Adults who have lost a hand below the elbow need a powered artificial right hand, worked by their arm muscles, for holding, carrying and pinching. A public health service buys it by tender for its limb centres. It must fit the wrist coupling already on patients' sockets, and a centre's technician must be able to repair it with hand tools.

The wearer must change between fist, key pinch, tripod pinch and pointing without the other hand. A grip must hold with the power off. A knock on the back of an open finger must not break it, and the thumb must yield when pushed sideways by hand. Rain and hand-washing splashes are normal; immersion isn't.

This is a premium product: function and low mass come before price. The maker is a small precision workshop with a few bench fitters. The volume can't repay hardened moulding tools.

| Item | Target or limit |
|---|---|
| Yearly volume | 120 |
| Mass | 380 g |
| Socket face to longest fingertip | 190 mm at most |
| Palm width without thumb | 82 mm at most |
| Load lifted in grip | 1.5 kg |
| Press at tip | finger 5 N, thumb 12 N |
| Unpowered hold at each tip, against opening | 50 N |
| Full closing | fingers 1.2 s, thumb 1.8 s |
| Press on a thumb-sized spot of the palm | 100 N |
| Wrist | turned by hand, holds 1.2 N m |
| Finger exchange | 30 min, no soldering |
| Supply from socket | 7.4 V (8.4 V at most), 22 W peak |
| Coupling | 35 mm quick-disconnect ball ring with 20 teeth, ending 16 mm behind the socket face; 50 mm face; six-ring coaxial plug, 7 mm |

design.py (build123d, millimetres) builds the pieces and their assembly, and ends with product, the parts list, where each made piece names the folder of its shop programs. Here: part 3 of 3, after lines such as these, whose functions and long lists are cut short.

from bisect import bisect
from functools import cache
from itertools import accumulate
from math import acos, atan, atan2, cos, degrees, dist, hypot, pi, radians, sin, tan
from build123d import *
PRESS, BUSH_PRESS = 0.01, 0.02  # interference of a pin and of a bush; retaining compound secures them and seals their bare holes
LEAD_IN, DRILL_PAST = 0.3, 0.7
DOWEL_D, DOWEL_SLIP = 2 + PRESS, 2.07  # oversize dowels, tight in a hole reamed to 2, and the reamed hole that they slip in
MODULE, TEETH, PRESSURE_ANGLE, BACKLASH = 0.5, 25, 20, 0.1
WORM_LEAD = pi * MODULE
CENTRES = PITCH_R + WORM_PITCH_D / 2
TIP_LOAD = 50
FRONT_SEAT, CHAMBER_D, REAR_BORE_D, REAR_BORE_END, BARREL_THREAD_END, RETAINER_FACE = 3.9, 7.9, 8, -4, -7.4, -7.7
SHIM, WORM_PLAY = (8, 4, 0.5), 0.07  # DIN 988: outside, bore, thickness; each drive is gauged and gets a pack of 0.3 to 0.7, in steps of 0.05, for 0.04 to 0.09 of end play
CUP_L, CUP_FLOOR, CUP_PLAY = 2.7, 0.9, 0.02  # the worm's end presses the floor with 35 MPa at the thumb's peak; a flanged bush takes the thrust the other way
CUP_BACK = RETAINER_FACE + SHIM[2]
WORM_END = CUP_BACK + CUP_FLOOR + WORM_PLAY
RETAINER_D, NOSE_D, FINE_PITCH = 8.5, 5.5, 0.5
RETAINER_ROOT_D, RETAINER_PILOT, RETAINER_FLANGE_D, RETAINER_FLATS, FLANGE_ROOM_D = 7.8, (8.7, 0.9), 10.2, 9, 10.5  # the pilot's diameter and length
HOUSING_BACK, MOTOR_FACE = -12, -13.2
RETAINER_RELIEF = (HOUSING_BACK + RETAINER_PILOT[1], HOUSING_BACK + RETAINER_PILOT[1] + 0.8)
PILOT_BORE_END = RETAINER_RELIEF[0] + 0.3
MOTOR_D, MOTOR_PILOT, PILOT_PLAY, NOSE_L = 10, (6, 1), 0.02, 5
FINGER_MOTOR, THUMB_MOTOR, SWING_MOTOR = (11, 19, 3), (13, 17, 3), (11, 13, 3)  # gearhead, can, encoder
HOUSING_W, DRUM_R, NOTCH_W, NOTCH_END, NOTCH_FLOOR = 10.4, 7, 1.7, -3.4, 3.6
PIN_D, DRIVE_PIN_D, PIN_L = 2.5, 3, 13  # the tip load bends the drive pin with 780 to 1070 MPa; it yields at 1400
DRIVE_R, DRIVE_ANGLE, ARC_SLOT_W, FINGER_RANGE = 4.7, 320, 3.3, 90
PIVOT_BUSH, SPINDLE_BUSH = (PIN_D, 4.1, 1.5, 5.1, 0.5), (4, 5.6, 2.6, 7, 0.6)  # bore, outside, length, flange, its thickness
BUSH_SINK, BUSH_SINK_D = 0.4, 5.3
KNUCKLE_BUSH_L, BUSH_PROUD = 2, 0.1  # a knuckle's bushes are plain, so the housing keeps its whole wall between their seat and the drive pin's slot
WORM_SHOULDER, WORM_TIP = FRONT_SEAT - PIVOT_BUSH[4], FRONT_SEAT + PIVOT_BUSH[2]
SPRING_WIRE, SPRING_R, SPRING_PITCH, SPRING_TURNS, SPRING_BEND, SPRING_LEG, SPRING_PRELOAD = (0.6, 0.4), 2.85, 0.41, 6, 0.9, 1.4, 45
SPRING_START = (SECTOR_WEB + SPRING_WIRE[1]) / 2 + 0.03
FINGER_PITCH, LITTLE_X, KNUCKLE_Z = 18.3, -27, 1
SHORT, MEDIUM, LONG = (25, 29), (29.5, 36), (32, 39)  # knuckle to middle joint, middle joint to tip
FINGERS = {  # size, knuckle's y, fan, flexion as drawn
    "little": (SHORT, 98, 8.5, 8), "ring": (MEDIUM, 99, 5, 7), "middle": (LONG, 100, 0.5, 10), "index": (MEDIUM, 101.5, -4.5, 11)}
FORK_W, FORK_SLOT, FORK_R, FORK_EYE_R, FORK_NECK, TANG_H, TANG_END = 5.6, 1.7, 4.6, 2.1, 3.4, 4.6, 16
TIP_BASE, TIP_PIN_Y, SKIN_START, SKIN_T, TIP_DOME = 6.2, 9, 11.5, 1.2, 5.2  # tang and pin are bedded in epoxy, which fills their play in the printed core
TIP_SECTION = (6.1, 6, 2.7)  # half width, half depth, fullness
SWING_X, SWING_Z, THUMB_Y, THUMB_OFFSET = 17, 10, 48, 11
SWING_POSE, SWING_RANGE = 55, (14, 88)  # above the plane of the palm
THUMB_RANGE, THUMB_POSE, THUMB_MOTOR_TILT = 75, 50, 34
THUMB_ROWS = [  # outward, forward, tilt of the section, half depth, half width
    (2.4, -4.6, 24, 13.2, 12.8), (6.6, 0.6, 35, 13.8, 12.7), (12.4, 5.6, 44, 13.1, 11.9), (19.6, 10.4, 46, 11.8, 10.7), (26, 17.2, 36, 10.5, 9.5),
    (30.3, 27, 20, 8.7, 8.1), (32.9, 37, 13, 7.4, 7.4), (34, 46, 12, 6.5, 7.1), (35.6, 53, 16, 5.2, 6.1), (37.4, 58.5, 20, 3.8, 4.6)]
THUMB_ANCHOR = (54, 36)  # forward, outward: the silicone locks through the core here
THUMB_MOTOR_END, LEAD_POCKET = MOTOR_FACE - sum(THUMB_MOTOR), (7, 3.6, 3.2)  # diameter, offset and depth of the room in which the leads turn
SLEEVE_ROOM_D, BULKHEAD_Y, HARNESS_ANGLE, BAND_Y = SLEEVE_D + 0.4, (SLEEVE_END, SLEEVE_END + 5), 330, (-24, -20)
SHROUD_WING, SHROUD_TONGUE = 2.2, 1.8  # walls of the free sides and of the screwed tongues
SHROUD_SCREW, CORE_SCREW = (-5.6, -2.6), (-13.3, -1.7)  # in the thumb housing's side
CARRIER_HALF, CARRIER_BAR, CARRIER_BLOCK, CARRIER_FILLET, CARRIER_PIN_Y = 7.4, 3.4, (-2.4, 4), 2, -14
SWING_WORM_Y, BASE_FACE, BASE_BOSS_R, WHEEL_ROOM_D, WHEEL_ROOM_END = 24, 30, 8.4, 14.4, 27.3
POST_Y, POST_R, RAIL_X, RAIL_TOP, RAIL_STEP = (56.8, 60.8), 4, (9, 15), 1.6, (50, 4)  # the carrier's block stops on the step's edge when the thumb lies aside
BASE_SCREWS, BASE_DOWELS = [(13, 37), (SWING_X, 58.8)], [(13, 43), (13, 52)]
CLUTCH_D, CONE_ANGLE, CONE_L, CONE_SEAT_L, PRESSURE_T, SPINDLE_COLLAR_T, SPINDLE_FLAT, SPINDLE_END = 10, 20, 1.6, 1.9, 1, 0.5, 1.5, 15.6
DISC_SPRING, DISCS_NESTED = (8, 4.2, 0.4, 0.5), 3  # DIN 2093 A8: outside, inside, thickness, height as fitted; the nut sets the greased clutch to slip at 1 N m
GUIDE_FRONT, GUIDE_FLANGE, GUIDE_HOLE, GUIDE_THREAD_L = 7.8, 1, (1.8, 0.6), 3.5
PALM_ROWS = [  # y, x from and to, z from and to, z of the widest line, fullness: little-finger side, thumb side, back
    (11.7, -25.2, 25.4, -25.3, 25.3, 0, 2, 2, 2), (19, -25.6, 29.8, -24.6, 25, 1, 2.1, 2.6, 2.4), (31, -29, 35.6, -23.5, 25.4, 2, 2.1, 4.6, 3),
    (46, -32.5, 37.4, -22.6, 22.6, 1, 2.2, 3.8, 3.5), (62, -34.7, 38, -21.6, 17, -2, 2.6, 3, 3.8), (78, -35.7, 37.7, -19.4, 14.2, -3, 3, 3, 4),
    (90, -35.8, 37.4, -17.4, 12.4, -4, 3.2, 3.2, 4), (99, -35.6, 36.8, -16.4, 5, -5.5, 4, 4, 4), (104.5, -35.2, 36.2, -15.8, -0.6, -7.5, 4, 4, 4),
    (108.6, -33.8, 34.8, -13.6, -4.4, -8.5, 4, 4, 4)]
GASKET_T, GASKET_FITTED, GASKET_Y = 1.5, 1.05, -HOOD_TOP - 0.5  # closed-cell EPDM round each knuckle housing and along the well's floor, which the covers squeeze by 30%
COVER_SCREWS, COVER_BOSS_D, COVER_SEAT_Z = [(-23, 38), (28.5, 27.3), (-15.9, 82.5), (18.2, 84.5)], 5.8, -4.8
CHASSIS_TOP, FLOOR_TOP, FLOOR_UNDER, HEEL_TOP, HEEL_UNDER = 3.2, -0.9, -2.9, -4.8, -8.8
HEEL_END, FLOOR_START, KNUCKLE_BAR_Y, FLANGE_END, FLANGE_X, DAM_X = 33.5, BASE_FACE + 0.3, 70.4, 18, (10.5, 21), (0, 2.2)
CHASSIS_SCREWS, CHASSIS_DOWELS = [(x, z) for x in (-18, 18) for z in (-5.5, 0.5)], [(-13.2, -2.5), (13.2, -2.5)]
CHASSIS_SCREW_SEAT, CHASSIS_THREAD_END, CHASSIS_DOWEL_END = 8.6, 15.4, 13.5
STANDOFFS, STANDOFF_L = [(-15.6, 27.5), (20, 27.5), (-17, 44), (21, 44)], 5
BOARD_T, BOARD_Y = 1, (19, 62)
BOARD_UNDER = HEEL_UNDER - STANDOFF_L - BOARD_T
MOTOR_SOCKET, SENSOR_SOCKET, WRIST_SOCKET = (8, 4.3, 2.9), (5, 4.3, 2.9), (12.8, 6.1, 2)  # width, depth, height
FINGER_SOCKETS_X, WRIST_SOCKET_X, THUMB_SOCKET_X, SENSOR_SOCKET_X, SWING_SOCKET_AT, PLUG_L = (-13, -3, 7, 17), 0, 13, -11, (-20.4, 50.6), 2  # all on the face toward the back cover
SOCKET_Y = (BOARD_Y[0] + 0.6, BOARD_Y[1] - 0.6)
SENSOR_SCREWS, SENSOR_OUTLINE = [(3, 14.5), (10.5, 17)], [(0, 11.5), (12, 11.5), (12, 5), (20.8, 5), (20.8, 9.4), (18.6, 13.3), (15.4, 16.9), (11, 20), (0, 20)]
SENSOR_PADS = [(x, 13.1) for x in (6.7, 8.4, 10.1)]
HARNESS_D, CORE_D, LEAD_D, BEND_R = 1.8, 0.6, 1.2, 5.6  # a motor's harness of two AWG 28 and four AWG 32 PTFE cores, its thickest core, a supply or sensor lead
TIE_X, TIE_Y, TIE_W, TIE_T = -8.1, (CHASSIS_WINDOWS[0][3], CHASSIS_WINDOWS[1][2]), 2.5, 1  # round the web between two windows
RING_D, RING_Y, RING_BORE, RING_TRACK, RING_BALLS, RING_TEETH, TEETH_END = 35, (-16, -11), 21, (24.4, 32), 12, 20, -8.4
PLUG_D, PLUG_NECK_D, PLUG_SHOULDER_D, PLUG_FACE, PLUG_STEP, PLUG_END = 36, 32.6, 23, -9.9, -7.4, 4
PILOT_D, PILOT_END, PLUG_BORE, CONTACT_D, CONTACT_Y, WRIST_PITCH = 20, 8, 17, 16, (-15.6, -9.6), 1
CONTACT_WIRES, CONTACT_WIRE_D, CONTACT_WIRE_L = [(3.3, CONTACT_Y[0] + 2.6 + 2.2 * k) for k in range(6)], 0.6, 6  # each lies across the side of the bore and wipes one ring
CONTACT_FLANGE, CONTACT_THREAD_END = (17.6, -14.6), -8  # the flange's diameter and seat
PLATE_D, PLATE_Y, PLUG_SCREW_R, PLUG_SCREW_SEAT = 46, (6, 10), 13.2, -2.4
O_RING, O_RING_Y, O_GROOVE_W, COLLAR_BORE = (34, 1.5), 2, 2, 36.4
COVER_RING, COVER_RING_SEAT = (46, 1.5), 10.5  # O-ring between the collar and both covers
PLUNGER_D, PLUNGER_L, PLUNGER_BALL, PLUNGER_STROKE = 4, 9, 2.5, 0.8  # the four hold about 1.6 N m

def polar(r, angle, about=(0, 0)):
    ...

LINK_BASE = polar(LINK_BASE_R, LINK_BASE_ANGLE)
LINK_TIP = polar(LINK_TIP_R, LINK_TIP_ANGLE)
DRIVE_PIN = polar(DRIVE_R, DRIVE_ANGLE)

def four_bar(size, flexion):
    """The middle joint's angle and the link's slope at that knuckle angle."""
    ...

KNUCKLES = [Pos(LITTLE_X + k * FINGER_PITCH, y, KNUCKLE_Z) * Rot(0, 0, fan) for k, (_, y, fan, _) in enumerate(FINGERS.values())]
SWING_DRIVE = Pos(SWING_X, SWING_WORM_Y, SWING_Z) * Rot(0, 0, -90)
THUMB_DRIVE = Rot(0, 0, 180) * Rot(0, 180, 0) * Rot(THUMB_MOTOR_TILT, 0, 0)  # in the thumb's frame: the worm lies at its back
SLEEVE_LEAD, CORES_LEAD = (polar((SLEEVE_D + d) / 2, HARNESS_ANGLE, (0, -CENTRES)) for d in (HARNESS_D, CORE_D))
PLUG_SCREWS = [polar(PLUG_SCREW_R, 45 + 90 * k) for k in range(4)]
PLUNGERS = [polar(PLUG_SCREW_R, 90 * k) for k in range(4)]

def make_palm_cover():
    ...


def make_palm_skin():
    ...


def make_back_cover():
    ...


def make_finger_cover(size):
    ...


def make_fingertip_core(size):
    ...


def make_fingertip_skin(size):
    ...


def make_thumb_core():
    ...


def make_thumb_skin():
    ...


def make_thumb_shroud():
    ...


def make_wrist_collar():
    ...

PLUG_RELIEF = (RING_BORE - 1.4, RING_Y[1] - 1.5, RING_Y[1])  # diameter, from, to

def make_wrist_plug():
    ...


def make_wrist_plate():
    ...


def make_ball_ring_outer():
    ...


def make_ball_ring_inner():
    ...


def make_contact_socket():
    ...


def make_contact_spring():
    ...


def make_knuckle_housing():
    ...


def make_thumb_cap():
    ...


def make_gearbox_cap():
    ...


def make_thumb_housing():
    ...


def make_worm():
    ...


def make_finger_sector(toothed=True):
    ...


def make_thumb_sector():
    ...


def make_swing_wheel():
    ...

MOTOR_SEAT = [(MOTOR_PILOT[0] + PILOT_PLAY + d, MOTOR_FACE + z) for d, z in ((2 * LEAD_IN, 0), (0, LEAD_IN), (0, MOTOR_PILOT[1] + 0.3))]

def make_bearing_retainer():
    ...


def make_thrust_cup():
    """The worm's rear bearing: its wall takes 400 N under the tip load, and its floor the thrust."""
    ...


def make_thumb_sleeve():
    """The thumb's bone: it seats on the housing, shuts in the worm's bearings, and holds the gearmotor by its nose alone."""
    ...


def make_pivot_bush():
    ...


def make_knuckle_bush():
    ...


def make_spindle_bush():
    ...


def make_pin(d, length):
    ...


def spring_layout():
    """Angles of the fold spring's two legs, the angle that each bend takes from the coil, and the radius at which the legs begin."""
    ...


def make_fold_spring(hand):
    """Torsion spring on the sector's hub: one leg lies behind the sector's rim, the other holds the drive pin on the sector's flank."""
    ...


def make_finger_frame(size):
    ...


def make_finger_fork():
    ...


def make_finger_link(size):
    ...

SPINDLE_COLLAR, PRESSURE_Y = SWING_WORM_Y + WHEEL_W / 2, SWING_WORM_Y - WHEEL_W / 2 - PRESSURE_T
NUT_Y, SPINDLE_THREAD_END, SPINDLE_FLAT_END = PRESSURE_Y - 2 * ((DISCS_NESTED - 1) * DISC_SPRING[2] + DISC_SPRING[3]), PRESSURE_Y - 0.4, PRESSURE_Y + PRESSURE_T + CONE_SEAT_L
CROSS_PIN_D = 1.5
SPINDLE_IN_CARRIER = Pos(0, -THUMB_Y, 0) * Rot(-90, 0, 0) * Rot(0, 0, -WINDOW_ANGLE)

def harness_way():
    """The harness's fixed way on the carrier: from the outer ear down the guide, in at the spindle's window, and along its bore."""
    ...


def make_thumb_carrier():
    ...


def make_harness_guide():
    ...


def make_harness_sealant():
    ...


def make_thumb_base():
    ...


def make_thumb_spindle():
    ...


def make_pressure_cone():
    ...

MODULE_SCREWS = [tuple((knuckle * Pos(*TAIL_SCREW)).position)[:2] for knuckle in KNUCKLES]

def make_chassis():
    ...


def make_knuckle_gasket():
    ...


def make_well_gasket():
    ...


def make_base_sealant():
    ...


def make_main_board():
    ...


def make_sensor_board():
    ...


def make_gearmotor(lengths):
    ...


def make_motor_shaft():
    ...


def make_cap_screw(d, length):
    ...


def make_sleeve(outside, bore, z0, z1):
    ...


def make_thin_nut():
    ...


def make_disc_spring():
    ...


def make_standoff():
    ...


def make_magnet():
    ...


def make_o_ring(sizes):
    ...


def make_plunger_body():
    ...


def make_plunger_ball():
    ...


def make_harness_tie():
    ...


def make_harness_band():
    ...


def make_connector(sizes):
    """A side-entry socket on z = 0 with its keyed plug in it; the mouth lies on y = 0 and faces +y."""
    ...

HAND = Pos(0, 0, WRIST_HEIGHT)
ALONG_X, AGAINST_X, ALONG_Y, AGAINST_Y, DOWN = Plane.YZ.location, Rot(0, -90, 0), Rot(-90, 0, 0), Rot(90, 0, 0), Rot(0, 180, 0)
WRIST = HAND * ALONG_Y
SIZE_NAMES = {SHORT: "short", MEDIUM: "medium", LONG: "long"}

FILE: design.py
SIZES = [finger[0] for finger in FINGERS.values()]
FLEXIONS = [finger[3] for finger in FINGERS.values()]
MODULES = [HAND * knuckle for knuckle in KNUCKLES]
PROXIMALS = [module * Rot(flexion, 0, 0) for module, flexion in zip(MODULES, FLEXIONS)]
DISTALS = [proximal * Pos(0, size[0], 0) * Rot(four_bar(size, flexion)[0], 0, 0) for proximal, size, flexion in zip(PROXIMALS, SIZES, FLEXIONS)]
LINKS = [module * Pos(0, *LINK_BASE) * Rot(four_bar(size, flexion)[1], 0, 0) * ALONG_X for module, size, flexion in zip(MODULES, SIZES, FLEXIONS)]
CARRIER = HAND * Pos(SWING_X, THUMB_Y, SWING_Z) * Rot(0, 90 - SWING_POSE, 0)
SPINDLE = CARRIER * SPINDLE_IN_CARRIER
THUMB = CARRIER * Pos(0, 0, THUMB_OFFSET)
THUMB_MODULE = THUMB * THUMB_DRIVE
DRIVES = [*MODULES, THUMB_MODULE, HAND * SWING_DRIVE]
WHEEL_ANGLES = [*FLEXIONS, THUMB_POSE, 0]
WHEELS = [drive * Rot(angle, 0, 0) * ALONG_X for drive, angle in zip(DRIVES, WHEEL_ANGLES)]
BARRELS = [drive * Pos(0, 0, -CENTRES) * ALONG_Y for drive in DRIVES]
WORMS = [barrel * Rot(0, 0, 270 - TEETH * (angle - 270)) for barrel, angle in zip(BARRELS, WHEEL_ANGLES)]

DETENTS = [WRIST * Pos(x, y, PLUG_FACE) * DOWN for x, y in PLUNGERS]
FINGER_PLUGS = [HAND * Pos(x, SOCKET_Y[1], BOARD_UNDER) * DOWN for x in FINGER_SOCKETS_X]
THUMB_PLUG, WRIST_PLUG, SENSOR_PLUG = (HAND * Pos(x, SOCKET_Y[0], BOARD_UNDER) * Rot(180, 0, 0) for x in (THUMB_SOCKET_X, WRIST_SOCKET_X, SENSOR_SOCKET_X))
SWING_PLUG = HAND * Pos(*SWING_SOCKET_AT, BOARD_UNDER) * Rot(0, 0, 90) * DOWN


def at(place, x=0, y=0, z=0):
    return [round(v, 4) for v in (place * Pos(x, y, z)).position]


def way(place, x=0, y=0, z=0):
    return [round(v, 6) for v in ((place * Pos(x, y, z)).position - place.position).normalized()]


def copies(piece, places):
    return [place * piece for place in places]


def sized(make, size, places):
    return copies(make(size), [place for place, own in zip(places, SIZES) if own == size])


def both_sides(place, half):
    """Two places on the x axis that look inward."""
    return [place * Pos(half, 0, 0) * AGAINST_X, place * Pos(-half, 0, 0) * ALONG_X]


if __name__ == "__main__":
    m2x4, m2x6, dowel_2x5, dowel_2x10 = make_cap_screw(2, 4), make_cap_screw(2, 6), make_pin(DOWEL_D, 5), make_pin(DOWEL_D, 10)
    assembly = Compound(children=[
        WRIST * make_ball_ring_outer(),  # Wrist ball ring outer-1
        WRIST * make_ball_ring_inner(),  # Wrist ball ring inner-1
        WRIST * make_wrist_plug(),  # Wrist plug-1
        WRIST * make_wrist_collar(),  # Wrist collar-1
        WRIST * Pos(0, 0, O_RING_Y) * make_o_ring(O_RING),  # Collar O-ring-1
        WRIST * Pos(0, 0, (COVER_RING_SEAT + PALM_ROWS[0][0]) / 2) * make_o_ring(COVER_RING),  # Cover O-ring-1
        WRIST * make_contact_socket(),  # Contact socket-1
        *copies(make_contact_spring(), [WRIST * Pos(0, *place) for place in CONTACT_WIRES]),  # Contact wire
        *copies(make_plunger_body(), DETENTS),  # Ball plunger body
        *copies(make_plunger_ball(), DETENTS),  # Ball plunger ball
        *copies(make_cap_screw(2.5, 12), [HAND * Pos(x, PLUG_SCREW_SEAT, z) * AGAINST_Y for x, z in PLUG_SCREWS]),  # Plug screw, thread lock
        HAND * make_wrist_plate(),  # Wrist plate-1
        *copies(make_cap_screw(2.5, 6), [HAND * Pos(x, CHASSIS_SCREW_SEAT, z) * AGAINST_Y for x, z in CHASSIS_SCREWS]),  # Chassis screw, thread lock
        *copies(dowel_2x5, [HAND * Pos(x, PLATE_Y[1] - 2.5, z) * ALONG_Y for x, z in CHASSIS_DOWELS]),  # Dowel
        *copies(dowel_2x5, [HAND * Pos(x, y, RAIL_TOP - 4.7) for x, y in BASE_DOWELS]),  # Dowel
        HAND * make_chassis(),  # Chassis-1
        HAND * make_well_gasket(),  # Well gasket-1
        HAND * make_palm_cover(),  # Palm cover-1
        HAND * make_palm_skin(),  # Palm skin-1
        HAND * make_back_cover(),  # Back cover-1
        *copies(make_sleeve(3, 2, -4, 0), [HAND * Pos(x, y, CHASSIS_TOP) * DOWN for x, y in COVER_SCREWS]),  # Cover insert
        *copies(make_cap_screw(2, 12), [HAND * Pos(x, y, COVER_SEAT_Z) * DOWN for x, y in COVER_SCREWS]),  # Cover screw, thread lock
        *copies(make_knuckle_housing(), MODULES),  # Knuckle housing
        *copies(make_cap_screw(3, 6), [HAND * Pos(x, y, CHASSIS_TOP) for x, y in MODULE_SCREWS]),  # Module screw, thread lock
        *copies(m2x6, [HAND * Pos(x, y, FLOOR_UNDER) * DOWN for x, y in BASE_SCREWS]),  # Base screw, thread lock
        THUMB_MODULE * Pos(HOUSING_W / 2 + 2, *CORE_SCREW) * ALONG_X * m2x6,  # Thumb cover screw, thread lock-1
        *copies(make_gearmotor(FINGER_MOTOR), [barrel * Pos(0, 0, MOTOR_FACE) for barrel in BARRELS[:4]]),  # Knuckle gearmotor
        BARRELS[4] * Pos(0, 0, MOTOR_FACE) * make_gearmotor(THUMB_MOTOR),  # Thumb gearmotor-1
        BARRELS[5] * Pos(0, 0, MOTOR_FACE) * make_gearmotor(SWING_MOTOR),  # Swing gearmotor-1
        *copies(make_motor_shaft(), [worm * Pos(0, 0, MOTOR_FACE) for worm in WORMS[:4]]),  # Knuckle gearmotor shaft
        WORMS[4] * Pos(0, 0, MOTOR_FACE) * make_motor_shaft(),  # Thumb gearmotor shaft-1
        WORMS[5] * Pos(0, 0, MOTOR_FACE) * make_motor_shaft(),  # Swing gearmotor shaft-1
        *copies(make_worm(), WORMS),  # Worm
        *copies(make_bearing_retainer(), [*BARRELS[:4], BARRELS[5]]),  # Retainer, thread lock
        BARRELS[4] * make_thumb_sleeve(),  # Thumb sleeve, thread lock-1
        *copies(make_thrust_cup(), BARRELS),  # Thrust cup
        *copies(make_sleeve(*SHIM[:2], 0, SHIM[2]), [barrel * Pos(0, 0, RETAINER_FACE) for barrel in BARRELS]),  # End play shim
        *copies(make_gearbox_cap(), MODULES),  # Gearbox cap
        THUMB_MODULE * make_thumb_cap(),  # Thumb gearbox cap-1
        *copies(make_knuckle_gasket(), [module * Pos(0, GASKET_Y, 0) * AGAINST_Y for module in MODULES]),  # Knuckle gasket
        *copies(make_knuckle_bush(), [p for module in MODULES for p in both_sides(module, HOUSING_W / 2 + BUSH_PROUD)]),  # Knuckle bush
        *copies(make_pivot_bush(), both_sides(THUMB_MODULE, HOUSING_W / 2 - BUSH_SINK)),  # Pivot bush
        *copies(make_pivot_bush(), [p for distal in DISTALS for p in both_sides(distal, FORK_W / 2 - BUSH_SINK)]),  # Pivot bush
        *copies(make_pivot_bush(), [barrel * Pos(0, 0, FRONT_SEAT) for barrel in BARRELS]),  # Pivot bush
        *copies(make_finger_sector(), WHEELS[:4]),  # Worm sector
        *copies(make_fold_spring(1), WHEELS[:4]),  # Fold spring right
        *copies(make_fold_spring(-1), WHEELS[:4]),  # Fold spring left
        *copies(make_pin(PIN_D, PIN_L), [wheel * Pos(0, 0, -PIN_L / 2) for wheel in WHEELS[:5]]),  # Knuckle pin
        *copies(make_pin(DRIVE_PIN_D, PIN_L), [wheel * Pos(*DRIVE_PIN, -PIN_L / 2) for wheel in WHEELS[:5]]),  # Drive pin
        *copies(make_pin(PIN_D, 12), [distal * Pos(-6, 0, 0) * ALONG_X for distal in DISTALS]),  # Middle pin
        *copies(dowel_2x10, [module * Pos(-5, *LINK_BASE) * ALONG_X for module in MODULES]),  # Link base pin
        *copies(dowel_2x5, [distal * Pos(-2.5, *LINK_TIP) * ALONG_X for distal in DISTALS]),  # Link tip pin
        *copies(dowel_2x10, [distal * Pos(-5, TIP_PIN_Y, 0) * ALONG_X for distal in DISTALS]),  # Tang pin
        *copies(make_finger_fork(), DISTALS),  # Finger fork
        *sized(make_finger_frame, SHORT, PROXIMALS),  # Finger frame short
        *sized(make_finger_frame, MEDIUM, PROXIMALS),  # Finger frame medium
        *sized(make_finger_frame, LONG, PROXIMALS),  # Finger frame long
        *sized(make_finger_cover, SHORT, PROXIMALS),  # Finger cover short
        *sized(make_finger_cover, MEDIUM, PROXIMALS),  # Finger cover medium
        *sized(make_finger_cover, LONG, PROXIMALS),  # Finger cover long
        *sized(make_finger_link, SHORT, LINKS),  # Coupling link short
        *sized(make_finger_link, MEDIUM, LINKS),  # Coupling link medium
        *sized(make_finger_link, LONG, LINKS),  # Coupling link long
        *sized(make_fingertip_core, SHORT, DISTALS),  # Fingertip core short
        *sized(make_fingertip_core, MEDIUM, DISTALS),  # Fingertip core medium
        *sized(make_fingertip_core, LONG, DISTALS),  # Fingertip core long
        *sized(make_fingertip_skin, SHORT, DISTALS),  # Fingertip skin short
        *sized(make_fingertip_skin, MEDIUM, DISTALS),  # Fingertip skin medium
        *sized(make_fingertip_skin, LONG, DISTALS),  # Fingertip skin long
        HAND * make_thumb_base(),  # Thumb base-1
        HAND * make_base_sealant(),  # Base sealant-1
        *copies(make_spindle_bush(), [SPINDLE * Pos(0, 0, BASE_FACE) * DOWN, SPINDLE * Pos(0, 0, POST_Y[0])]),  # Spindle bush
        SPINDLE * make_thumb_spindle(),  # Swing spindle-1
        WHEELS[5] * make_swing_wheel(),  # Swing worm wheel-1
        SPINDLE * Pos(0, 0, PRESSURE_Y) * make_pressure_cone(),  # Clutch pressure cone-1
        *copies(make_disc_spring(), [SPINDLE * end * Pos(0, 0, k * DISC_SPRING[2]) for end in (Pos(0, 0, PRESSURE_Y) * DOWN, Pos(0, 0, NUT_Y)) for k in range(DISCS_NESTED)]),  # Clutch disc spring
        SPINDLE * Pos(0, 0, NUT_Y) * DOWN * make_thin_nut(),  # Clutch nut, thread lock-1
        SPINDLE * Pos(0, 0, SPINDLE_END) * DOWN * make_magnet(),  # Sensor magnet-1
        CARRIER * make_thumb_carrier(),  # Thumb carrier-1
        CARRIER * Pos(0, CARRIER_PIN_Y, 0) * ALONG_X * make_sleeve(CROSS_PIN_D, 0.9, -4, 4),  # Carrier cross pin-1
        CARRIER * make_harness_guide(),  # Harness guide-1
        CARRIER * Pos(CARRIER_HALF + GUIDE_FLANGE, *GUIDE_HOLE) * ALONG_X * m2x4,  # Guide screw, thread lock-1
        CARRIER * make_harness_sealant(),  # Harness sealant-1
        WHEELS[4] * make_thumb_sector(),  # Thumb worm sector-1
        THUMB_MODULE * make_thumb_housing(),  # Thumb housing-1
        THUMB * make_thumb_shroud(),  # Thumb root shroud-1
        *copies(m2x4, [p * DOWN for p in both_sides(THUMB_MODULE * Pos(0, *SHROUD_SCREW), HOUSING_W / 2 + SHROUD_TONGUE)]),  # Shroud screw, thread lock
        THUMB * make_thumb_core(),  # Thumb core-1
        THUMB * make_thumb_skin(),  # Thumb skin-1
        HAND * Pos(0, 0, BOARD_UNDER) * make_main_board(),  # Main board-1
        HAND * Pos(0, PLATE_Y[1], 0) * ALONG_Y * make_sensor_board(),  # Angle sensor board-1
        *copies(make_standoff(), [HAND * Pos(x, y, HEEL_UNDER) * DOWN for x, y in STANDOFFS]),  # Standoff
        *copies(m2x4, [HAND * Pos(x, y, BOARD_UNDER) * DOWN for x, y in STANDOFFS]),  # Board screw, thread lock
        *copies(m2x4, [HAND * Pos(x, PLATE_Y[1] + BOARD_T, z) * ALONG_Y for x, z in SENSOR_SCREWS]),  # Board screw, thread lock
        *copies(make_connector(MOTOR_SOCKET), [*FINGER_PLUGS, THUMB_PLUG, SWING_PLUG]),  # Motor connector
        WRIST_PLUG * make_connector(WRIST_SOCKET),  # Wrist connector-1
        SENSOR_PLUG * make_connector(SENSOR_SOCKET),  # Sensor connector-1
        HAND * make_harness_tie(),  # Harness tie-1
        BARRELS[4] * Pos(0, 0, BAND_Y[0]) * Rot(0, 0, -HARNESS_ANGLE) * make_harness_band(),  # Harness band-1
    ])

    PLUG_SCREW, CHASSIS_SCREW, MODULE_SCREW = "Plug screw, thread lock", "Chassis screw, thread lock", "Module screw, thread lock"
    COVER_SCREW, THUMB_SCREW, ROOT_SCREW, BOARD_SCREW = "Cover screw, thread lock", "Thumb cover screw, thread lock", "Shroud screw, thread lock", "Board screw, thread lock"
    RETAINER, SLEEVE, CLUTCH_NUT, BASE_SCREW = "Retainer, thread lock", "Thumb sleeve, thread lock", "Clutch nut, thread lock", "Base screw, thread lock"
    GUIDE_SCREW = "Guide screw, thread lock"
    ALUMINIUM, BRONZE, BLACK, ANODISED = "aluminium 7075-T6", "phosphor bronze", "#1b1c1c plastic", "black anodised"
    PHOSPHATED, STAINLESS = "phosphated, dark grey", {"material": "stainless steel 304", "finish": "stainless steel"}

    def made(name, material, finish, **more):
        return {name: {"folder": name.split(",")[0].lower().replace(" ", "_"), "material": material, "finish": finish, **more}}

    def thread(male, d, pitch, start, end):
        return {"male": male, "d": d, "pitch": pitch, "from": start, "to": end}

    def z_thread(male, d, pitch, z0, z1):
        return thread(male, d, pitch, [0, 0, z0], [0, 0, z1])

    def barrel_thread(place=Pos()):
        return [thread(False, RETAINER_D, FINE_PITCH, at(place, 0, PILOT_BORE_END, -CENTRES), at(place, 0, BARREL_THREAD_END, -CENTRES))]

    def unit(bought, parts):
        return {name: {"bought": bought, "material": "steel", "finish": "steel", **entry} for name, entry in parts.items()}

    def gearmotor(name, rating, grams):
        return unit(f"coreless planetary gear motor 10 mm, 7.4 V, {rating}, with magnetic encoder and suppression capacitor",
                    {name: {"grams": grams, "threads": [z_thread(True, NOSE_D, FINE_PITCH, MOTOR_PILOT[1], NOSE_L)]}, f"{name} shaft": {"grams": 0.3}})

    mount_threads = [z_thread(True, RETAINER_D, FINE_PITCH, RETAINER_RELIEF[1], RETAINER_FACE - DRILL_PAST), z_thread(False, NOSE_D, FINE_PITCH, MOTOR_SEAT[-1][1], RETAINER_FACE)]
    pieces = {
        **made("Wrist plug", ALUMINIUM, ANODISED, threads=[z_thread(True, RING_BORE, WRIST_PITCH, RING_Y[0], PLUG_RELIEF[1]), z_thread(False, CONTACT_D, WRIST_PITCH, CONTACT_FLANGE[1], CONTACT_THREAD_END)]),
        **made("Wrist collar", "aluminium 6061-T6", ANODISED), **made("Wrist plate", ALUMINIUM, ANODISED), **made("Chassis", ALUMINIUM, ANODISED),
        **made("Palm cover", "PA12", BLACK), **made("Palm skin", "silicone", "black rubber"), **made("Back cover", "PA12", BLACK),
        **made("Knuckle housing", ALUMINIUM, "polished aluminium", threads=barrel_thread()), **made("Thumb housing", ALUMINIUM, "polished aluminium", threads=barrel_thread()),
        **made("Thumb base", ALUMINIUM, ANODISED, threads=barrel_thread(SWING_DRIVE)), **made("Thumb carrier", ALUMINIUM, ANODISED),
        **made("Worm", "stainless steel 420", "steel"), **made("Worm sector", BRONZE, "bronze"), **made("Thumb worm sector", BRONZE, "bronze"), **made("Swing worm wheel", BRONZE, "bronze"),
        **made(RETAINER, "stainless steel 303", "stainless steel", threads=mount_threads), **made(SLEEVE, ALUMINIUM, ANODISED, threads=mount_threads),
        **made("Gearbox cap", "stainless steel 304", "polished stainless steel"), **made("Thumb gearbox cap", "stainless steel 304", "blackened steel"),
        **made("Thrust cup", BRONZE, "bronze"), **made("Knuckle gasket", "foam", "black rubber"), **made("Well gasket", "foam", "black rubber"),
        **made("Knuckle bush", BRONZE, "bronze"), **made("Pivot bush", BRONZE, "bronze"), **made("Spindle bush", BRONZE, "bronze"),
        **made("Fold spring right", "stainless spring steel 301", "stainless steel", flexible=True), **made("Fold spring left", "stainless spring steel 301", "stainless steel", flexible=True),
        **made("Finger fork", ALUMINIUM, "polished aluminium"),
        **made("Swing spindle", "stainless steel 303", "stainless steel", threads=[z_thread(True, SPINDLE_BUSH[0], 0.7, SPINDLE_END, SPINDLE_THREAD_END)]),
        **made("Clutch pressure cone", "stainless steel 303", "stainless steel"),
        **made("Thumb root shroud", "PA12", BLACK), **made("Harness guide", "PA12", BLACK), **made("Thumb core", "PA12", BLACK), **made("Thumb skin", "silicone", "black rubber"),
        **made("Main board", "FR4", "green plastic"), **made("Angle sensor board", "FR4", "green plastic"),
        **unit("quick-disconnect wrist ball bearing ring 35 mm, four-point contact", {
            "Wrist ball ring outer": {"material": "stainless steel", "finish": "polished stainless steel", "grams": 10.5},
            "Wrist ball ring inner": {"material": "stainless steel", "finish": "stainless steel", "grams": 10, "threads": [z_thread(False, RING_BORE, WRIST_PITCH, *RING_Y)]}}),
        **unit("six-ring coaxial wrist contact socket (slip ring), 8.4 V, 5 A", {
            "Contact socket": {"material": "PBT", "finish": "black plastic", "grams": 3.5, "threads": [z_thread(True, CONTACT_D, WRIST_PITCH, CONTACT_FLANGE[1], CONTACT_Y[1])]},
            "Contact wire": {"material": BRONZE, "finish": "nickel", "grams": 0.015}}),
        **unit("ball plunger M4 x 9, slot, stainless, heavy spring 12 to 22 N, with thread lock", {
            "Ball plunger body": {**STAINLESS, "grams": 0.6, "threads": [z_thread(True, PLUNGER_D, 0.7, -PLUNGER_L, 0)]}, "Ball plunger ball": {"grams": 0.06}}),
        **gearmotor("Knuckle gearmotor", "36:1, 375 rpm, 0.04 N m rated, 0.09 N m peak, 0.7 A", 13),
        **gearmotor("Thumb gearmotor", "64:1, 210 rpm, 0.06 N m rated, 0.14 N m peak, 0.7 A", 13.5),
        **gearmotor("Swing gearmotor", "36:1, 375 rpm, 0.025 N m rated, 0.05 N m peak, 0.4 A", 10.5),
        "End play shim": {"bought": "shim ring 4 x 8 x 0.5, stainless, DIN 988, thickness selected at assembly", **STAINLESS, "grams": 0.15},
        "Base sealant": {"bought": "neutral-cure silicone sealant, as a bead", "material": "silicone", "finish": "black rubber", "grams": 0.02},
        "Harness sealant": {"bought": "neutral-cure silicone sealant, as potting", "material": "silicone", "finish": "black rubber", "grams": 0.05},
        "Collar O-ring": {"bought": "ORING 34x1.5"}, PLUG_SCREW: {"bought": "ISO4762 M2.5x12 A2", **STAINLESS}, CHASSIS_SCREW: {"bought": "ISO4762 M2.5x6"}, BASE_SCREW: {"bought": "ISO4762 M2x6"},
        "Cover O-ring": {"bought": "ORING 46x1.5"}, MODULE_SCREW: {"bought": "ISO4762 M3x6 A2", **STAINLESS},
        **{name: {"bought": f"ISO4762 M2x{length} A2", **STAINLESS} for name, length in ((COVER_SCREW, 12), (THUMB_SCREW, 6), (ROOT_SCREW, 4), (GUIDE_SCREW, 4), (BOARD_SCREW, 4))},
        "Cover insert": {"bought": "INSERT M2x4"},
        **{name: {"bought": f"precision dowel pin {d} x {length}, hardened and ground stainless", "material": "stainless steel 420", "finish": "stainless steel", "grams": round(0.006 * d * d * length, 2)}
           for name, d, length in (("Dowel", DOWEL_D, 5), ("Link tip pin", DOWEL_D, 5), ("Link base pin", DOWEL_D, 10), ("Tang pin", DOWEL_D, 10), ("Drive pin", DRIVE_PIN_D, PIN_L),
                                   ("Knuckle pin", PIN_D, PIN_L), ("Middle pin", PIN_D, 12))},  # sold in steps of 0.01 across and 0.5 long
        CLUTCH_NUT: {"bought": "ISO4035 M4"}, "Sensor magnet": {"bought": "diametrically magnetised neodymium encoder magnet 4 x 2", "material": "NdFeB", "finish": "nickel", "grams": 0.19},
        "Harness tie": {"bought": "nylon cable tie, 2.5 wide, as drawn tight round the web", "material": "PA6", "finish": "black plastic", "grams": 0.15},
        "Harness band": {"bought": "thin-wall heat-shrink tubing 12.7, adhesive-lined, 4 long", "material": "PE", "finish": "black rubber", "grams": 0.03, "flexible": True},
        "Clutch disc spring": {"bought": "disc spring DIN 2093 A, 8 x 4.2 x 0.4, 210 N", "material": "spring steel 51CrV4", "finish": PHOSPHATED, "grams": 0.11, "flexible": True},
        "Carrier cross pin": {"bought": "slotted spring pin ISO 8752 1.5 x 8, heavy duty, 1.58 kN", "material": "spring steel", "finish": "oiled spring steel", "grams": 0.066, "flexible": True},
        "Standoff": {"bought": "male-female hexagon standoff M2 x 5 + 3, 4 across flats, brass", "material": "brass", "finish": "brass", "grams": 0.55,
                     "threads": [z_thread(True, 2, 0.4, 0, -3), z_thread(False, 2, 0.4, STANDOFF_L, 1)]},
        "Motor connector": {"bought": "JST SH side-entry socket with keyed plug, 6 pins, 1 A", "material": "PA6", "finish": "white plastic", "grams": 0.2},
        "Sensor connector": {"bought": "JST SH side-entry socket with keyed plug, 3 pins, 1 A", "material": "PA6", "finish": "white plastic", "grams": 0.12},
        "Wrist connector": {"bought": "Pico-Lock 1.5 mm socket with latching plug, 6 pins, 3 A", "material": "PA6", "finish": "black plastic", "grams": 0.3}}
    for word in SIZE_NAMES.values():
        pieces |= {**made(f"Finger frame {word}", ALUMINIUM, ANODISED), **made(f"Finger cover {word}", "PA12", BLACK), **made(f"Coupling link {word}", "stainless steel 420", "stainless steel"),
                   **made(f"Fingertip core {word}", "PA12", BLACK), **made(f"Fingertip skin {word}", "silicone", "black rubber")}

    def some(name, *numbers):
        return [f"{name}-{n}" for n in numbers]

    def put(names, direction=None, travel=20, **more):
        step = {"put": [names] if isinstance(names, str) else names, **more}
        return step | {"from": direction, "travel": travel} if direction else step

    def into_tunnel(name, housing):
        return put(name, path=[[round(v, 3) for v in Vector(way(housing, *move)) * hypot(*move)] for move in ((0, 2, 0.6), (0, 18, 0))])

    def overmoulded(group, core, skin):
        return {"group": group, "steps": [put(core), put(skin, in_place="poured")]}  # two-part silicone, cast cold round the primed core

    def hinge(name, on, moves, place, axis, **more):
        return {"name": name, "type": "hinge", "on": on, "moves": moves, "at": at(place), "axis": way(place, *axis), **more}

    def lead(body, place, point, direction):
        return [body, at(place, *point), way(place, *direction)]

    FOUR, UP, BACK, FORE, REAR = (1, 2, 3, 4), [0, 0, 1], [0, 0, -1], [0, 1, 0], [0, -1, 0]
    bodies = {
        "socket": ["Wrist ball ring outer-1"],
        "palm": ["Wrist ball ring inner-1", "Wrist plug-1", "Wrist collar-1", "Collar O-ring-1", "Cover O-ring-1", "Contact socket-1", *some("Contact wire", *FOUR, 5, 6), *some("Ball plunger body", *FOUR),
                 *some(PLUG_SCREW, *FOUR), "Wrist plate-1", *some(CHASSIS_SCREW, *FOUR), *some("Dowel", *FOUR), "Chassis-1", "Palm cover-1", "Palm skin-1", "Back cover-1", *some("Cover insert", *FOUR),
                 *some(COVER_SCREW, *FOUR), *some(MODULE_SCREW, *FOUR), *some(BASE_SCREW, 1, 2), "Thumb base-1", *some("Spindle bush", 1, 2), "Main board-1", "Angle sensor board-1", *some("Standoff", *FOUR),
                 *some(BOARD_SCREW, *FOUR, 5, 6), *some("Motor connector", *FOUR, 5, 6), "Wrist connector-1", "Sensor connector-1", "Harness tie-1", "Base sealant-1", "Well gasket-1"],
        **{f"detent {n}": [f"Ball plunger ball-{n}"] for n in FOUR},
        # The swing wheel is held by its clutch alone, and slips at 1 N m when the wearer pushes the thumb aside
        "thumb carrier": ["Thumb carrier-1", "Swing spindle-1", "Swing worm wheel-1", "Clutch pressure cone-1", *some("Clutch disc spring", *FOUR, 5, 6),
                          f"{CLUTCH_NUT}-1", "Sensor magnet-1", "Carrier cross pin-1", "Thumb worm sector-1", "Knuckle pin-5", "Drive pin-5",
                          "Harness guide-1", f"{GUIDE_SCREW}-1", "Harness sealant-1"],
        "thumb": ["Thumb housing-1", "Thumb gearbox cap-1", *some("Pivot bush", 1, 2), "Thumb root shroud-1", *some(ROOT_SCREW, 1, 2), "Thumb core-1", "Thumb skin-1", f"{THUMB_SCREW}-1", "Harness band-1"]}
    joins = [*[[f"Cover insert-{n}", "Palm cover-1", "press"] for n in FOUR], *[[f"Dowel-{n}", "Wrist plate-1" if n < 3 else "Thumb base-1", "press"] for n in FOUR],
             *[[name, "Thumb base-1", "press"] for name in some("Spindle bush", 1, 2)], *[[name, "Thumb housing-1", "press"] for name in some("Pivot bush", 1, 2)],
             *[[name, "Thumb carrier-1", "press"] for name in ("Knuckle pin-5", "Drive pin-5", "Carrier cross pin-1")], ["Carrier cross pin-1", "Swing spindle-1", "press"],
             ["Sensor magnet-1", "Swing spindle-1", "glue"], ["Thumb skin-1", "Thumb core-1", "overmould"], ["Harness tie-1", "Chassis-1", "tie"], ["Harness band-1", f"{SLEEVE}-1", "glue"],
             ["Palm skin-1", "Palm cover-1", "overmould"], ["Thumb gearbox cap-1", "Thumb housing-1", "glue"], *[[name, "Chassis-1", "glue"] for name in ("Base sealant-1", "Well gasket-1")],
             ["Harness sealant-1", "Thumb carrier-1", "glue"],
             # Only the sockets are soldered; their plugs are pushed in as the board is fitted
             *[[name, "Main board-1", "solder"] for name in (*some("Motor connector", *FOUR, 5, 6), "Wrist connector-1", "Sensor connector-1")]]
    joints = [hinge("wrist", "socket", "palm", HAND * Pos(0, sum(RING_Y) / 2, 0), FORE, holds_by=["Ball plunger ball-1", "Wrist ball ring outer-1"]),
              *[{"name": f"detent {n}", "type": "slide", "on": "palm", "moves": f"detent {n}", "at": at(place), "axis": FORE, "range": [0, PLUNGER_STROKE]} for n, place in enumerate(DETENTS, 1)],
              hinge("thumb rotation", "palm", "thumb carrier", CARRIER, REAR, range=[end - SWING_POSE for end in SWING_RANGE]),
              hinge("thumb flexion", "thumb carrier", "thumb", THUMB, (-1, 0, 0), range=[-THUMB_POSE, THUMB_RANGE - THUMB_POSE])]
    stops = [{"joint": "thumb flexion", "at": end, "between": ["Drive pin-5", "Thumb housing-1"]} for end in (-THUMB_POSE, THUMB_RANGE - THUMB_POSE)]
    stops += [{"joint": "thumb rotation", "at": end - SWING_POSE, "between": ["Thumb carrier-1", "Thumb base-1"]} for end in SWING_RANGE]
    followers = [{"joint": f"detent {n}", "between": [f"Ball plunger ball-{n}", "Wrist ball ring outer-1"], "toward": -1} for n in FOUR]
    loops, couples, springs, drives, order = [], [], [], [], []

    def worm_drive(n, joint, body, housing, motor, number, wheel, retainer, rated, peak, speed):
        """Enters drive n. Gives the step that presses in its front bush, and those that build it into its barrel.

        With friction 0.08, of polished steel on greased bronze, in the mesh and the bearings, a third of the motor's work reaches the joint.
        """
        barrel, case, shaft, rotor = BARRELS[n - 1], f"{motor}-{number}", f"{motor} shaft-{number}", f"{joint} worm"
        front, cup, shim = f"Pivot bush-{10 + n}", f"Thrust cup-{n}", f"End play shim-{n}"
        behind = way(barrel, *BACK)
        bodies[body] += [case, retainer, shim, cup, front]
        bodies[rotor] = [f"Worm-{n}", shaft]
        joins.extend([[front, housing, "press"], [case, retainer, "glue"]])
        joints.append(hinge(rotor, body, rotor, barrel, UP))
        couples.append({"follows": rotor, "drive": joint, "ratio": -TEETH, "between": [f"Worm-{n}", wheel]})
        drives.append({"joint": joint, "by": [case, shaft], "rated": rated, "peak": peak, "speed": speed})
        return put(front, behind, 35), [put(f"Worm-{n}", behind, 35, lead=WORM_LEAD, at=at(barrel)), put(cup, behind, 30), put(shim, behind, 30), put(retainer, behind), put([case, shaft], behind, 40)]

    for n, (finger, (size, _, _, flexion)) in enumerate(FINGERS.items(), 1):
        module, proximal, distal, wheel = MODULES[n - 1], PROXIMALS[n - 1], DISTALS[n - 1], WHEELS[n - 1]
        frame, cover, link, core, skin = (f"{name} {SIZE_NAMES[size]}-{SIZES[:n].count(size)}" for name in ("Finger frame", "Finger cover", "Coupling link", "Fingertip core", "Fingertip skin"))
        housing, cap, gasket, gear, fork, knuckle_pin, drive_pin, middle_pin, base_pin, tip_pin, tang_pin = (f"{name}-{n}" for name in (
            "Knuckle housing", "Gearbox cap", "Knuckle gasket", "Worm sector", "Finger fork", "Knuckle pin", "Drive pin", "Middle pin", "Link base pin", "Link tip pin", "Tang pin"))
        knuckle_bushes, middle_bushes = some("Knuckle bush", 2 * n - 1, 2 * n), some("Pivot bush", 2 * n + 1, 2 * n + 2)
        coils = [f"Fold spring right-{n}", f"Fold spring left-{n}"]
        right, left = way(module, 1), way(module, -1)
        bodies["palm"] += [housing, cap, gasket, *knuckle_bushes, base_pin]
        bodies |= {f"{finger} sector": [gear, *coils], f"{finger} proximal": [frame, cover, knuckle_pin, drive_pin, middle_pin], f"{finger} link": [link],
                   f"{finger} distal": [fork, *middle_bushes, core, skin, tip_pin, tang_pin]}
        joins += [*[[name, housing, "press"] for name in (*knuckle_bushes, base_pin)], *[[name, frame, "press"] for name in (knuckle_pin, drive_pin, middle_pin)],
                  *[[name, fork, "press"] for name in (*middle_bushes, tip_pin, tang_pin)], [skin, core, "overmould"], [core, fork, "glue"], [cap, housing, "glue"], [gasket, housing, "glue"]]
        # Knuckle and fold share one pin and one stop: together they make 90 degrees, so each range holds with the other as drawn
        joints += [hinge(f"{finger} knuckle", "palm", f"{finger} sector", module, (1, 0, 0), range=[-flexion, FINGER_RANGE - flexion], after={f"{finger} fold": 0}),
                   hinge(f"{finger} fold", f"{finger} sector", f"{finger} proximal", module, (1, 0, 0), range=[0, FINGER_RANGE - flexion], after={f"{finger} knuckle": 0}),
                   hinge(f"{finger} middle joint", f"{finger} proximal", f"{finger} distal", distal, (1, 0, 0)),
                   hinge(f"{finger} link", "palm", f"{finger} link", LINKS[n - 1], UP)]
        loops.append({"between": [f"{finger} link", f"{finger} distal"], "at": at(distal, 0, *LINK_TIP), "axis": right})
        stops += [{"joint": f"{finger} fold", "at": 0, "between": [drive_pin, gear]}, {"joint": f"{finger} fold", "at": FINGER_RANGE - flexion, "between": [drive_pin, housing]},
                  {"joint": f"{finger} knuckle", "at": -flexion, "between": [gear, housing]}]
        hook, leg, _, leg_r = spring_layout()
        springs += [{"copy": coil, "from": [f"{finger} sector", at(wheel, *polar(leg_r + SPRING_LEG, hook), side * SPRING_START)],
                     "to": [f"{finger} proximal", at(wheel, *polar(DRIVE_R, leg), side * (SPRING_START + SPRING_PITCH * (leg - hook) / 360))]} for coil, side in zip(coils, (1, -1))]
        bush_step, motor_steps = worm_drive(n, f"{finger} knuckle", "palm", housing, "Knuckle gearmotor", n, gear, f"{RETAINER}-{n}", 0.33, 0.72, 90)
        order += [{"group": f"{finger} gear", "steps": [put(gear), put(coils[0], right, 6), put(coils[1], left, 6)]}, overmoulded(f"{finger} pad", core, skin),
                  {"group": f"{finger} tip", "steps": [put(fork), put(middle_bushes[0], right, 5), put(middle_bushes[1], left, 5), put(f"@{finger} pad", way(distal, *FORE)), put(tang_pin, right)]},
                  {"group": f"{finger} finger", "steps": [
                      put(housing), bush_step, into_tunnel(f"@{finger} gear", module), put(knuckle_bushes[0], right, 5), put(knuckle_bushes[1], left, 10),
                      put(frame, way(proximal, *FORE), 45), put([knuckle_pin, drive_pin], right), put(cap, UP), put(link, UP), put(base_pin, right), put(gasket, way(module, *REAR)), *motor_steps,
                      put(cover, way(proximal, *FORE), 50), put(f"@{finger} tip", way(proximal, *FORE)), put(middle_pin, right), put(tip_pin, left)]}]

    outboard, inboard = way(THUMB, 1), way(THUMB, -1)
    flexion_bush, flexion_steps = worm_drive(5, "thumb flexion", "thumb", "Thumb housing-1", "Thumb gearmotor", 1, "Thumb worm sector-1", f"{SLEEVE}-1", 0.5, 1.15, 50)
    swing_bush, swing_steps = worm_drive(6, "thumb rotation", "palm", "Thumb base-1", "Swing gearmotor", 1, "Swing worm wheel-1", f"{RETAINER}-5", 0.2, 0.4, 90)
    order += [
        {"group": "thumb drive", "steps": [
            put("Thumb housing-1"), flexion_bush, into_tunnel("Thumb worm sector-1", THUMB_MODULE), put("Pivot bush-1", outboard, 5), put("Pivot bush-2", inboard, 5), put("Thumb gearbox cap-1", way(THUMB_MODULE, *UP)),
            put("Thumb carrier-1", way(THUMB, *BACK)), put(["Knuckle pin-5", "Drive pin-5"], outboard), *flexion_steps, put("Thumb root shroud-1", way(THUMB, 0, *polar(1, 150)), 40),
            put(f"{ROOT_SCREW}-1", outboard), put(f"{ROOT_SCREW}-2", inboard), put("Harness band-1", way(THUMB_MODULE, *REAR), 30)]},
        {"group": "clutch", "steps": [put("Swing spindle-1"), *[put(name, REAR, 15) for name in (
            "Swing worm wheel-1", "Clutch pressure cone-1", *some("Clutch disc spring", 1, 2, 3, 6, 5, 4), f"{CLUTCH_NUT}-1", "Sensor magnet-1")]]},
        {"group": "thumb unit", "steps": [
            put("Thumb base-1"), swing_bush, put(some("Dowel", 3, 4), BACK, 10), put("Spindle bush-1", path=[[0, 8, 0], [0, 0, 20]]), put("Spindle bush-2", path=[[0, -8, 0], [0, 0, 20]]),
            put("@thumb drive", way(THUMB, *UP), 30), put("@clutch", REAR, 50), put("Carrier cross pin-1", outboard), *swing_steps,
            # The thumb's harness is drawn through the spindle as far as its length mark, and only then gets its plug
            put("Harness guide-1", outboard), put(f"{GUIDE_SCREW}-1", outboard), put("Harness sealant-1", in_place="poured")]},
        {"group": "plate", "steps": [put("Wrist plate-1"), put(some("Dowel", 1, 2), FORE), put("Angle sensor board-1", FORE), put(some(BOARD_SCREW, 5, 6), FORE)]},
        {"group": "plug", "steps": [put("Wrist plug-1"), put("Collar O-ring-1", FORE), *[put([f"Ball plunger body-{n}", f"Ball plunger ball-{n}"], FORE) for n in FOUR],
                                    put(["Contact socket-1", *some("Contact wire", *FOUR, 5, 6)], REAR)]},
        {"group": "palm cover", "steps": [put("Palm cover-1"), put("Palm skin-1", in_place="poured"), put(some("Cover insert", *FOUR), BACK)]},
        {"group": "collar", "steps": [put("Wrist collar-1"), put("Cover O-ring-1", FORE)]}, overmoulded("thumb cover", "Thumb core-1", "Thumb skin-1"),
        {"group": "board", "steps": [put("Main board-1"), put([*some("Motor connector", *FOUR, 5, 6), "Wrist connector-1", "Sensor connector-1"], BACK)]},
        put("Chassis-1"), put("Well gasket-1", [1, 0, 0]), put(some("Standoff", *FOUR), BACK), put("@thumb unit", UP, 30), put(some(BASE_SCREW, 1, 2), BACK), put("Base sealant-1", in_place="poured"), put("Harness tie-1", in_place="tied"),
        *[step for n, finger in enumerate(FINGERS, 1) for step in (put(f"@{finger} finger", BACK, 50), put(f"{MODULE_SCREW}-{n}", UP))],
        put("@palm cover", path=[[0, 0, 20], [0, -3, 0], [-80, 0, 0]]), put("@thumb cover", way(THUMB_MODULE, *REAR), 60), put(f"{THUMB_SCREW}-1", outboard),
        put("@plate", REAR), put(some(CHASSIS_SCREW, *FOUR), REAR), put("@collar", REAR), put("@plug", REAR), put(some(PLUG_SCREW, *FOUR), REAR, 30), put(["Wrist ball ring inner-1", "Wrist ball ring outer-1"], REAR),
        put("@board", BACK), put(some(BOARD_SCREW, *FOUR), BACK), put("Back cover-1", BACK, 40), put(some(COVER_SCREW, *FOUR), BACK, 40)]

    # Rails. Battery: 7.4 V (8.4 V at most), 3 A, from the socket's pack and its switch, which is the stop; by the contact socket, wrist leads, fuse and reverse polarity MOSFET.
    #        Logic: 3.3 V, 0.1 A, from the main board's step-down converter, which loses 0.05 W; it feeds controller, radio, encoders and angle sensor.
    # Little and ring motors: bridge U3, middle and index: U4, thumb flexion and rotation: U5; the shunts trip at 0.83 A (rotation: 0.47 A).
    # The controller reads them, and holds each motor to its peak current, to 0.3 A when it opens onto its stop, and their sum to 3 A.
    # Each motor's six-core harness also carries its encoder to the controller. The angle sensor has three cores to an analogue input.
    # From the contact socket run two single supply leads and a four-core harness for electrodes and data. A watchdog reset puts all bridges to sleep. The worms need no brakes.
    # Every plug is pushed into a socket filled with dielectric grease.

    def into(place, height=MOTOR_SOCKET[2], x=0):
        return lead("palm", place, (x, PLUG_L, height / 2), REAR)

    def in_palm(*pairs):
        return [lead("palm", HAND, point, direction) for point, direction in pairs]

    def u_turn(place, start, end, y, toward):
        """A half circle at y from one (x, z) to another; it bulges toward +y or -y."""
        (x0, z0), (x1, z1) = start, end
        return [lead("palm", place, (x0, y, z0), (0, toward, 0)), lead("palm", place, ((x0 + x1) / 2, y + toward * dist(start, end) / 2, (z0 + z1) / 2), (x1 - x0, 0, z1 - z0)),
                lead("palm", place, (x1, y, z1), (0, -toward, 0))]

    def harness(*through, d=HARNESS_D):
        return {"d": d, "finish": "black rubber", "through": through}

    # A finger's harness turns behind its motor, runs forward under the chassis's floor and turns down to its plug; of two that share a gap, one takes the outer way
    cables, lane_z, plug_z = [], FLOOR_UNDER - HARNESS_D / 2 - 0.1, BOARD_UNDER - MOTOR_SOCKET[2] / 2
    lanes = [(10.2, 0.1, -12.6, 0.1), (10, 0.1, 4.6, 0.1), (-10, 6, -0.3, 3.5), (-10.3, 0.1, 15.7, 8)]  # step aside and run-out behind the motor, x and run-out before the plug
    for module, socket, socket_x, (aside, behind, x, before) in zip(MODULES, FINGER_PLUGS, FINGER_SOCKETS_X, lanes):
        end = MOTOR_FACE - sum(FINGER_MOTOR)
        cables.append(harness(lead("palm", module, (0, end, -CENTRES), REAR), *u_turn(module, (0, -CENTRES), (aside, lane_z - KNUCKLE_Z), end - behind, -1),
                              *u_turn(HAND, (x, lane_z), (socket_x, plug_z), SOCKET_Y[1] + PLUG_L + before, 1), into(socket)))
    jacket_start = lead("thumb", THUMB_MODULE, (SLEEVE_LEAD[0], BULKHEAD_Y[1] + 4, SLEEVE_LEAD[1]), FORE)
    in_guide, in_window, in_bore = harness_way()
    cables += [
        # The thumb's six cores leave the encoder side by side, turn in the core's pocket and wind along the can to where their jacket begins
        harness(*[lead("thumb", THUMB_MODULE * Pos(0, THUMB_MOTOR_END, -CENTRES), point, direction) for point, direction in (
            ((0, 0, 1), REAR), ((-0.5, -2.1, 3.1), (-0.2, 0, 1)), ((-1.4, 0.2, 5.2), (-0.5, 1, -0.1)), ((-4.5, 2, 2.9), (-0.5, 0.25, -0.8)), ((-5.35, 3.6, -1), (0.15, 0.6, -1)))],
                *[lead("thumb", THUMB_MODULE, (CORES_LEAD[0], y, CORES_LEAD[1]), FORE) for y in BULKHEAD_Y], jacket_start, d=CORE_D),
        # It is held by the band, in the carrier and by the tie, and slides nowhere: flexion bends it under the thumb's cover, and rotation twists its slack loop in the palm
        harness(jacket_start, lead("thumb", THUMB_MODULE, (SLEEVE_LEAD[0], BAND_Y[1], SLEEVE_LEAD[1]), FORE), lead("thumb", THUMB_MODULE, (8.5, -5.1, -7.1), (0.15, 0.65, 0.75)),
                *[lead("thumb carrier", CARRIER, edge @ t, edge % t) for edge, t in ((in_guide, 0.3), (in_window, 0), (in_window, 0.5), (in_bore, 0), (in_bore, 1))],
                *in_palm(((15.9, 68, 7.4), (-0.35, 0.85, -0.4)), ((1.5, 75.3, 4.6), (-1, 0, -0.05)), ((-12, 70.9, 4.2), (-0.8, -0.6, -0.05)), ((-19.2, 57.5, 2), (0, -1, -0.2)),
                         *[((TIE_X + side * TIE_W / 2, sum(TIE_Y) / 2, FLOOR_TOP + HARNESS_D / 2), (1, 0, 0)) for side in (-1, 1)],
                         ((-1.4, 41.3, -0.8), (0, -1, -0.45)), ((-1.6, 37.3, -5.6), (0, -0.45, -1)), ((0, 31, -10.4), (0.4, -1, 0))),
                *u_turn(HAND, (THUMB_SOCKET_X - 9.3, -10.4), (THUMB_SOCKET_X, plug_z), SOCKET_Y[0] - PLUG_L, -1)),
        harness(lead("palm", DRIVES[5], (0, MOTOR_FACE - sum(SWING_MOTOR) + 1.5, MOTOR_D / 2 - CENTRES), (-0.6, 0.3, 1)),
                *in_palm(((-18.3, 35, 10), (0.1, 1, 0)), ((-20.8, 51, 5), (-0.3, 0.7, -0.7)), ((-24.3, 52.8, -2.2), (-0.6, 0, -1)),
                         ((SWING_SOCKET_AT[0] - PLUG_L - BEND_R, SWING_SOCKET_AT[1], plug_z + BEND_R), BACK)), into(SWING_PLUG)),
        # Sensor and wrist leads have a service loop
        harness(*in_palm(((SENSOR_PADS[1][0], PLATE_Y[1] + BOARD_T, SENSOR_PADS[1][1]), FORE), ((2, 18, 12), (-1, 0, -0.3)), ((-6.3, 14, 0), (0, -0.3, -1)), ((-6.8, 12.3, -9.5), (-0.25, 0, -1))),
                into(SENSOR_PLUG), d=LEAD_D),
        *[harness(*in_palm(((x - 2.6, 2, 4), FORE), ((x - 2.6, 12, 4), FORE), ((x - 2.6, 16.5, -1), BACK), ((x - 2.6, 11.6, -10.8), BACK)), into(WRIST_PLUG, WRIST_SOCKET[2], x), d=LEAD_D)
          for x in (3.75, 2.25, -1.5)]]

    def grip(fingers, rotation, flexion, seconds, **more):
        knuckles = {f"{name} {joint}": value for name, angle in zip(FINGERS, fingers) for joint, value in (("knuckle", angle), ("fold", 0))}
        return {"move": {**knuckles, "thumb rotation": rotation, "thumb flexion": flexion, **more}, "seconds": seconds}

    def bore(point, d, position=0.03):
        return {"at": list(point), "d": d, "size": "H7", "position": position}

    def face(point, place=0.03):
        return {"at": list(point), "place": place}

    def worm_seats(place=Pos()):
        """The barrel's three bores, and the two shoulders between which the worm's end play is made up."""
        return [*[bore(at(place, 0, y, -CENTRES), d) for y, d in ((CUP_BACK + 1, REAR_BORE_D), (FRONT_SEAT + 1, PIVOT_BUSH[1]), (HOUSING_BACK + 0.7, RETAINER_PILOT[0]))],
                *[face(at(place, 0, y, -CENTRES - r), 0.04) for y, r in ((HOUSING_BACK, 4.8), (FRONT_SEAT, 2.4))]]

    def drawing(datum, *features):
        return {"general": "ISO 2768-mK", "datums": [datum, features[0]["at"]], "features": features}

    def length(start, end, place=0.03):
        return {"general": "ISO 2768-fH", "datums": [start], "features": [face(end, place)]}

    # The five lengths of a worm's end play add up to 0.19 either way, which the shim pack takes up
    housing_drawing = drawing([HOUSING_W / 2, 0, -CENTRES], bore((HOUSING_W / 2 - 1, 0, 0), PIVOT_BUSH[1]), *worm_seats())
    mount_drawing = length([0, 4.8, HOUSING_BACK], [0, 3.3, RETAINER_FACE])
    tolerances = {
        "Knuckle housing": housing_drawing, "Thumb housing": housing_drawing, RETAINER: mount_drawing, SLEEVE: mount_drawing,
        "Worm": length([1.6, 0, WORM_SHOULDER], [1.6, 0, WORM_END], 0.02), "Thrust cup": length([3, 0, CUP_BACK], [1.6, 0, CUP_BACK + CUP_FLOOR]),
        "Pivot bush": length([2.3, 0, 0], [1.8, 0, -PIVOT_BUSH[4]]),
        "Thumb base": drawing([RAIL_X[0] + 1, THUMB_Y, FLOOR_TOP], *[bore((x, y, 0), DOWEL_D - PRESS) for x, y in BASE_DOWELS], *worm_seats(SWING_DRIVE),
                              *[bore((SWING_X, y, SWING_Z), SPINDLE_BUSH[1]) for y in (BASE_FACE - 1, POST_Y[0] + 1)], *[face((SWING_X, y, SWING_Z + 3.3)) for y in (BASE_FACE, POST_Y[0])]),
        "Wrist plate": drawing([0, PLATE_Y[1], -PLUG_SCREW_R], *[bore((x, PLATE_Y[1] - 1, z), DOWEL_D - PRESS) for x, z in CHASSIS_DOWELS]),
        "Chassis": drawing([FLANGE_X[0] + 1, PLATE_Y[1], 1], *[bore((x, PLATE_Y[1] + 1, z), DOWEL_SLIP) for x, z in CHASSIS_DOWELS], *[bore((x, y, FLOOR_TOP - 1), DOWEL_SLIP) for x, y in BASE_DOWELS])}

    product = {
        "name": "Bionic prosthetic hand", "yearly": 120, "pieces": pieces, "bodies": bodies, "joins": joins, "joints": joints, "stops": stops, "loops": loops, "couples": couples,
        "followers": followers, "springs": springs, "drives": drives, "cables": cables, "order": order, "tolerances": tolerances,
        "tools": [{"on": "Palm skin-1", "at": at(HAND, 0, 78, 14.2), "payload_kg": 1.5}],
        "show": [grip((-8, -7, -10, -11), -40, -45, 0.9),  # flat hand
                 grip((70, 70, 65, 60), -40, 21, 1.4),  # key pinch
                 grip((78, 78, 75, -8), -10, -20, 0.9),  # pointing
                 grip((0, 0, 0, 0), 32, -45, 1, wrist=36),  # open wide, the thumb opposed
                 grip((15, 18, 39, 37), 32, 5, 1.1, wrist=0),  # tripod pinch
                 grip((0, 0, 0, 0), 0, 0, 0.8)],
        "stands": False, "mounted": ["Wrist ball ring outer-1"], "part_of": "myoelectric arm prosthesis",
        "spec": {"grams": 380, "volts": 7.4, "watts": 22, "loads": [
            {"on": "Fingertip core long-1", "newtons": TIP_LOAD, "way": way(DISTALS[2], *BACK), "at": at(DISTALS[2], 0, LONG[1] - TIP_DOME, TIP_SECTION[1])},
            {"on": "Thumb core-1", "newtons": TIP_LOAD, "way": way(THUMB, 0, -THUMB_ANCHOR[1], THUMB_ANCHOR[0]), "at": at(THUMB, 0, *THUMB_ROWS[-1][1::-1])}]}}
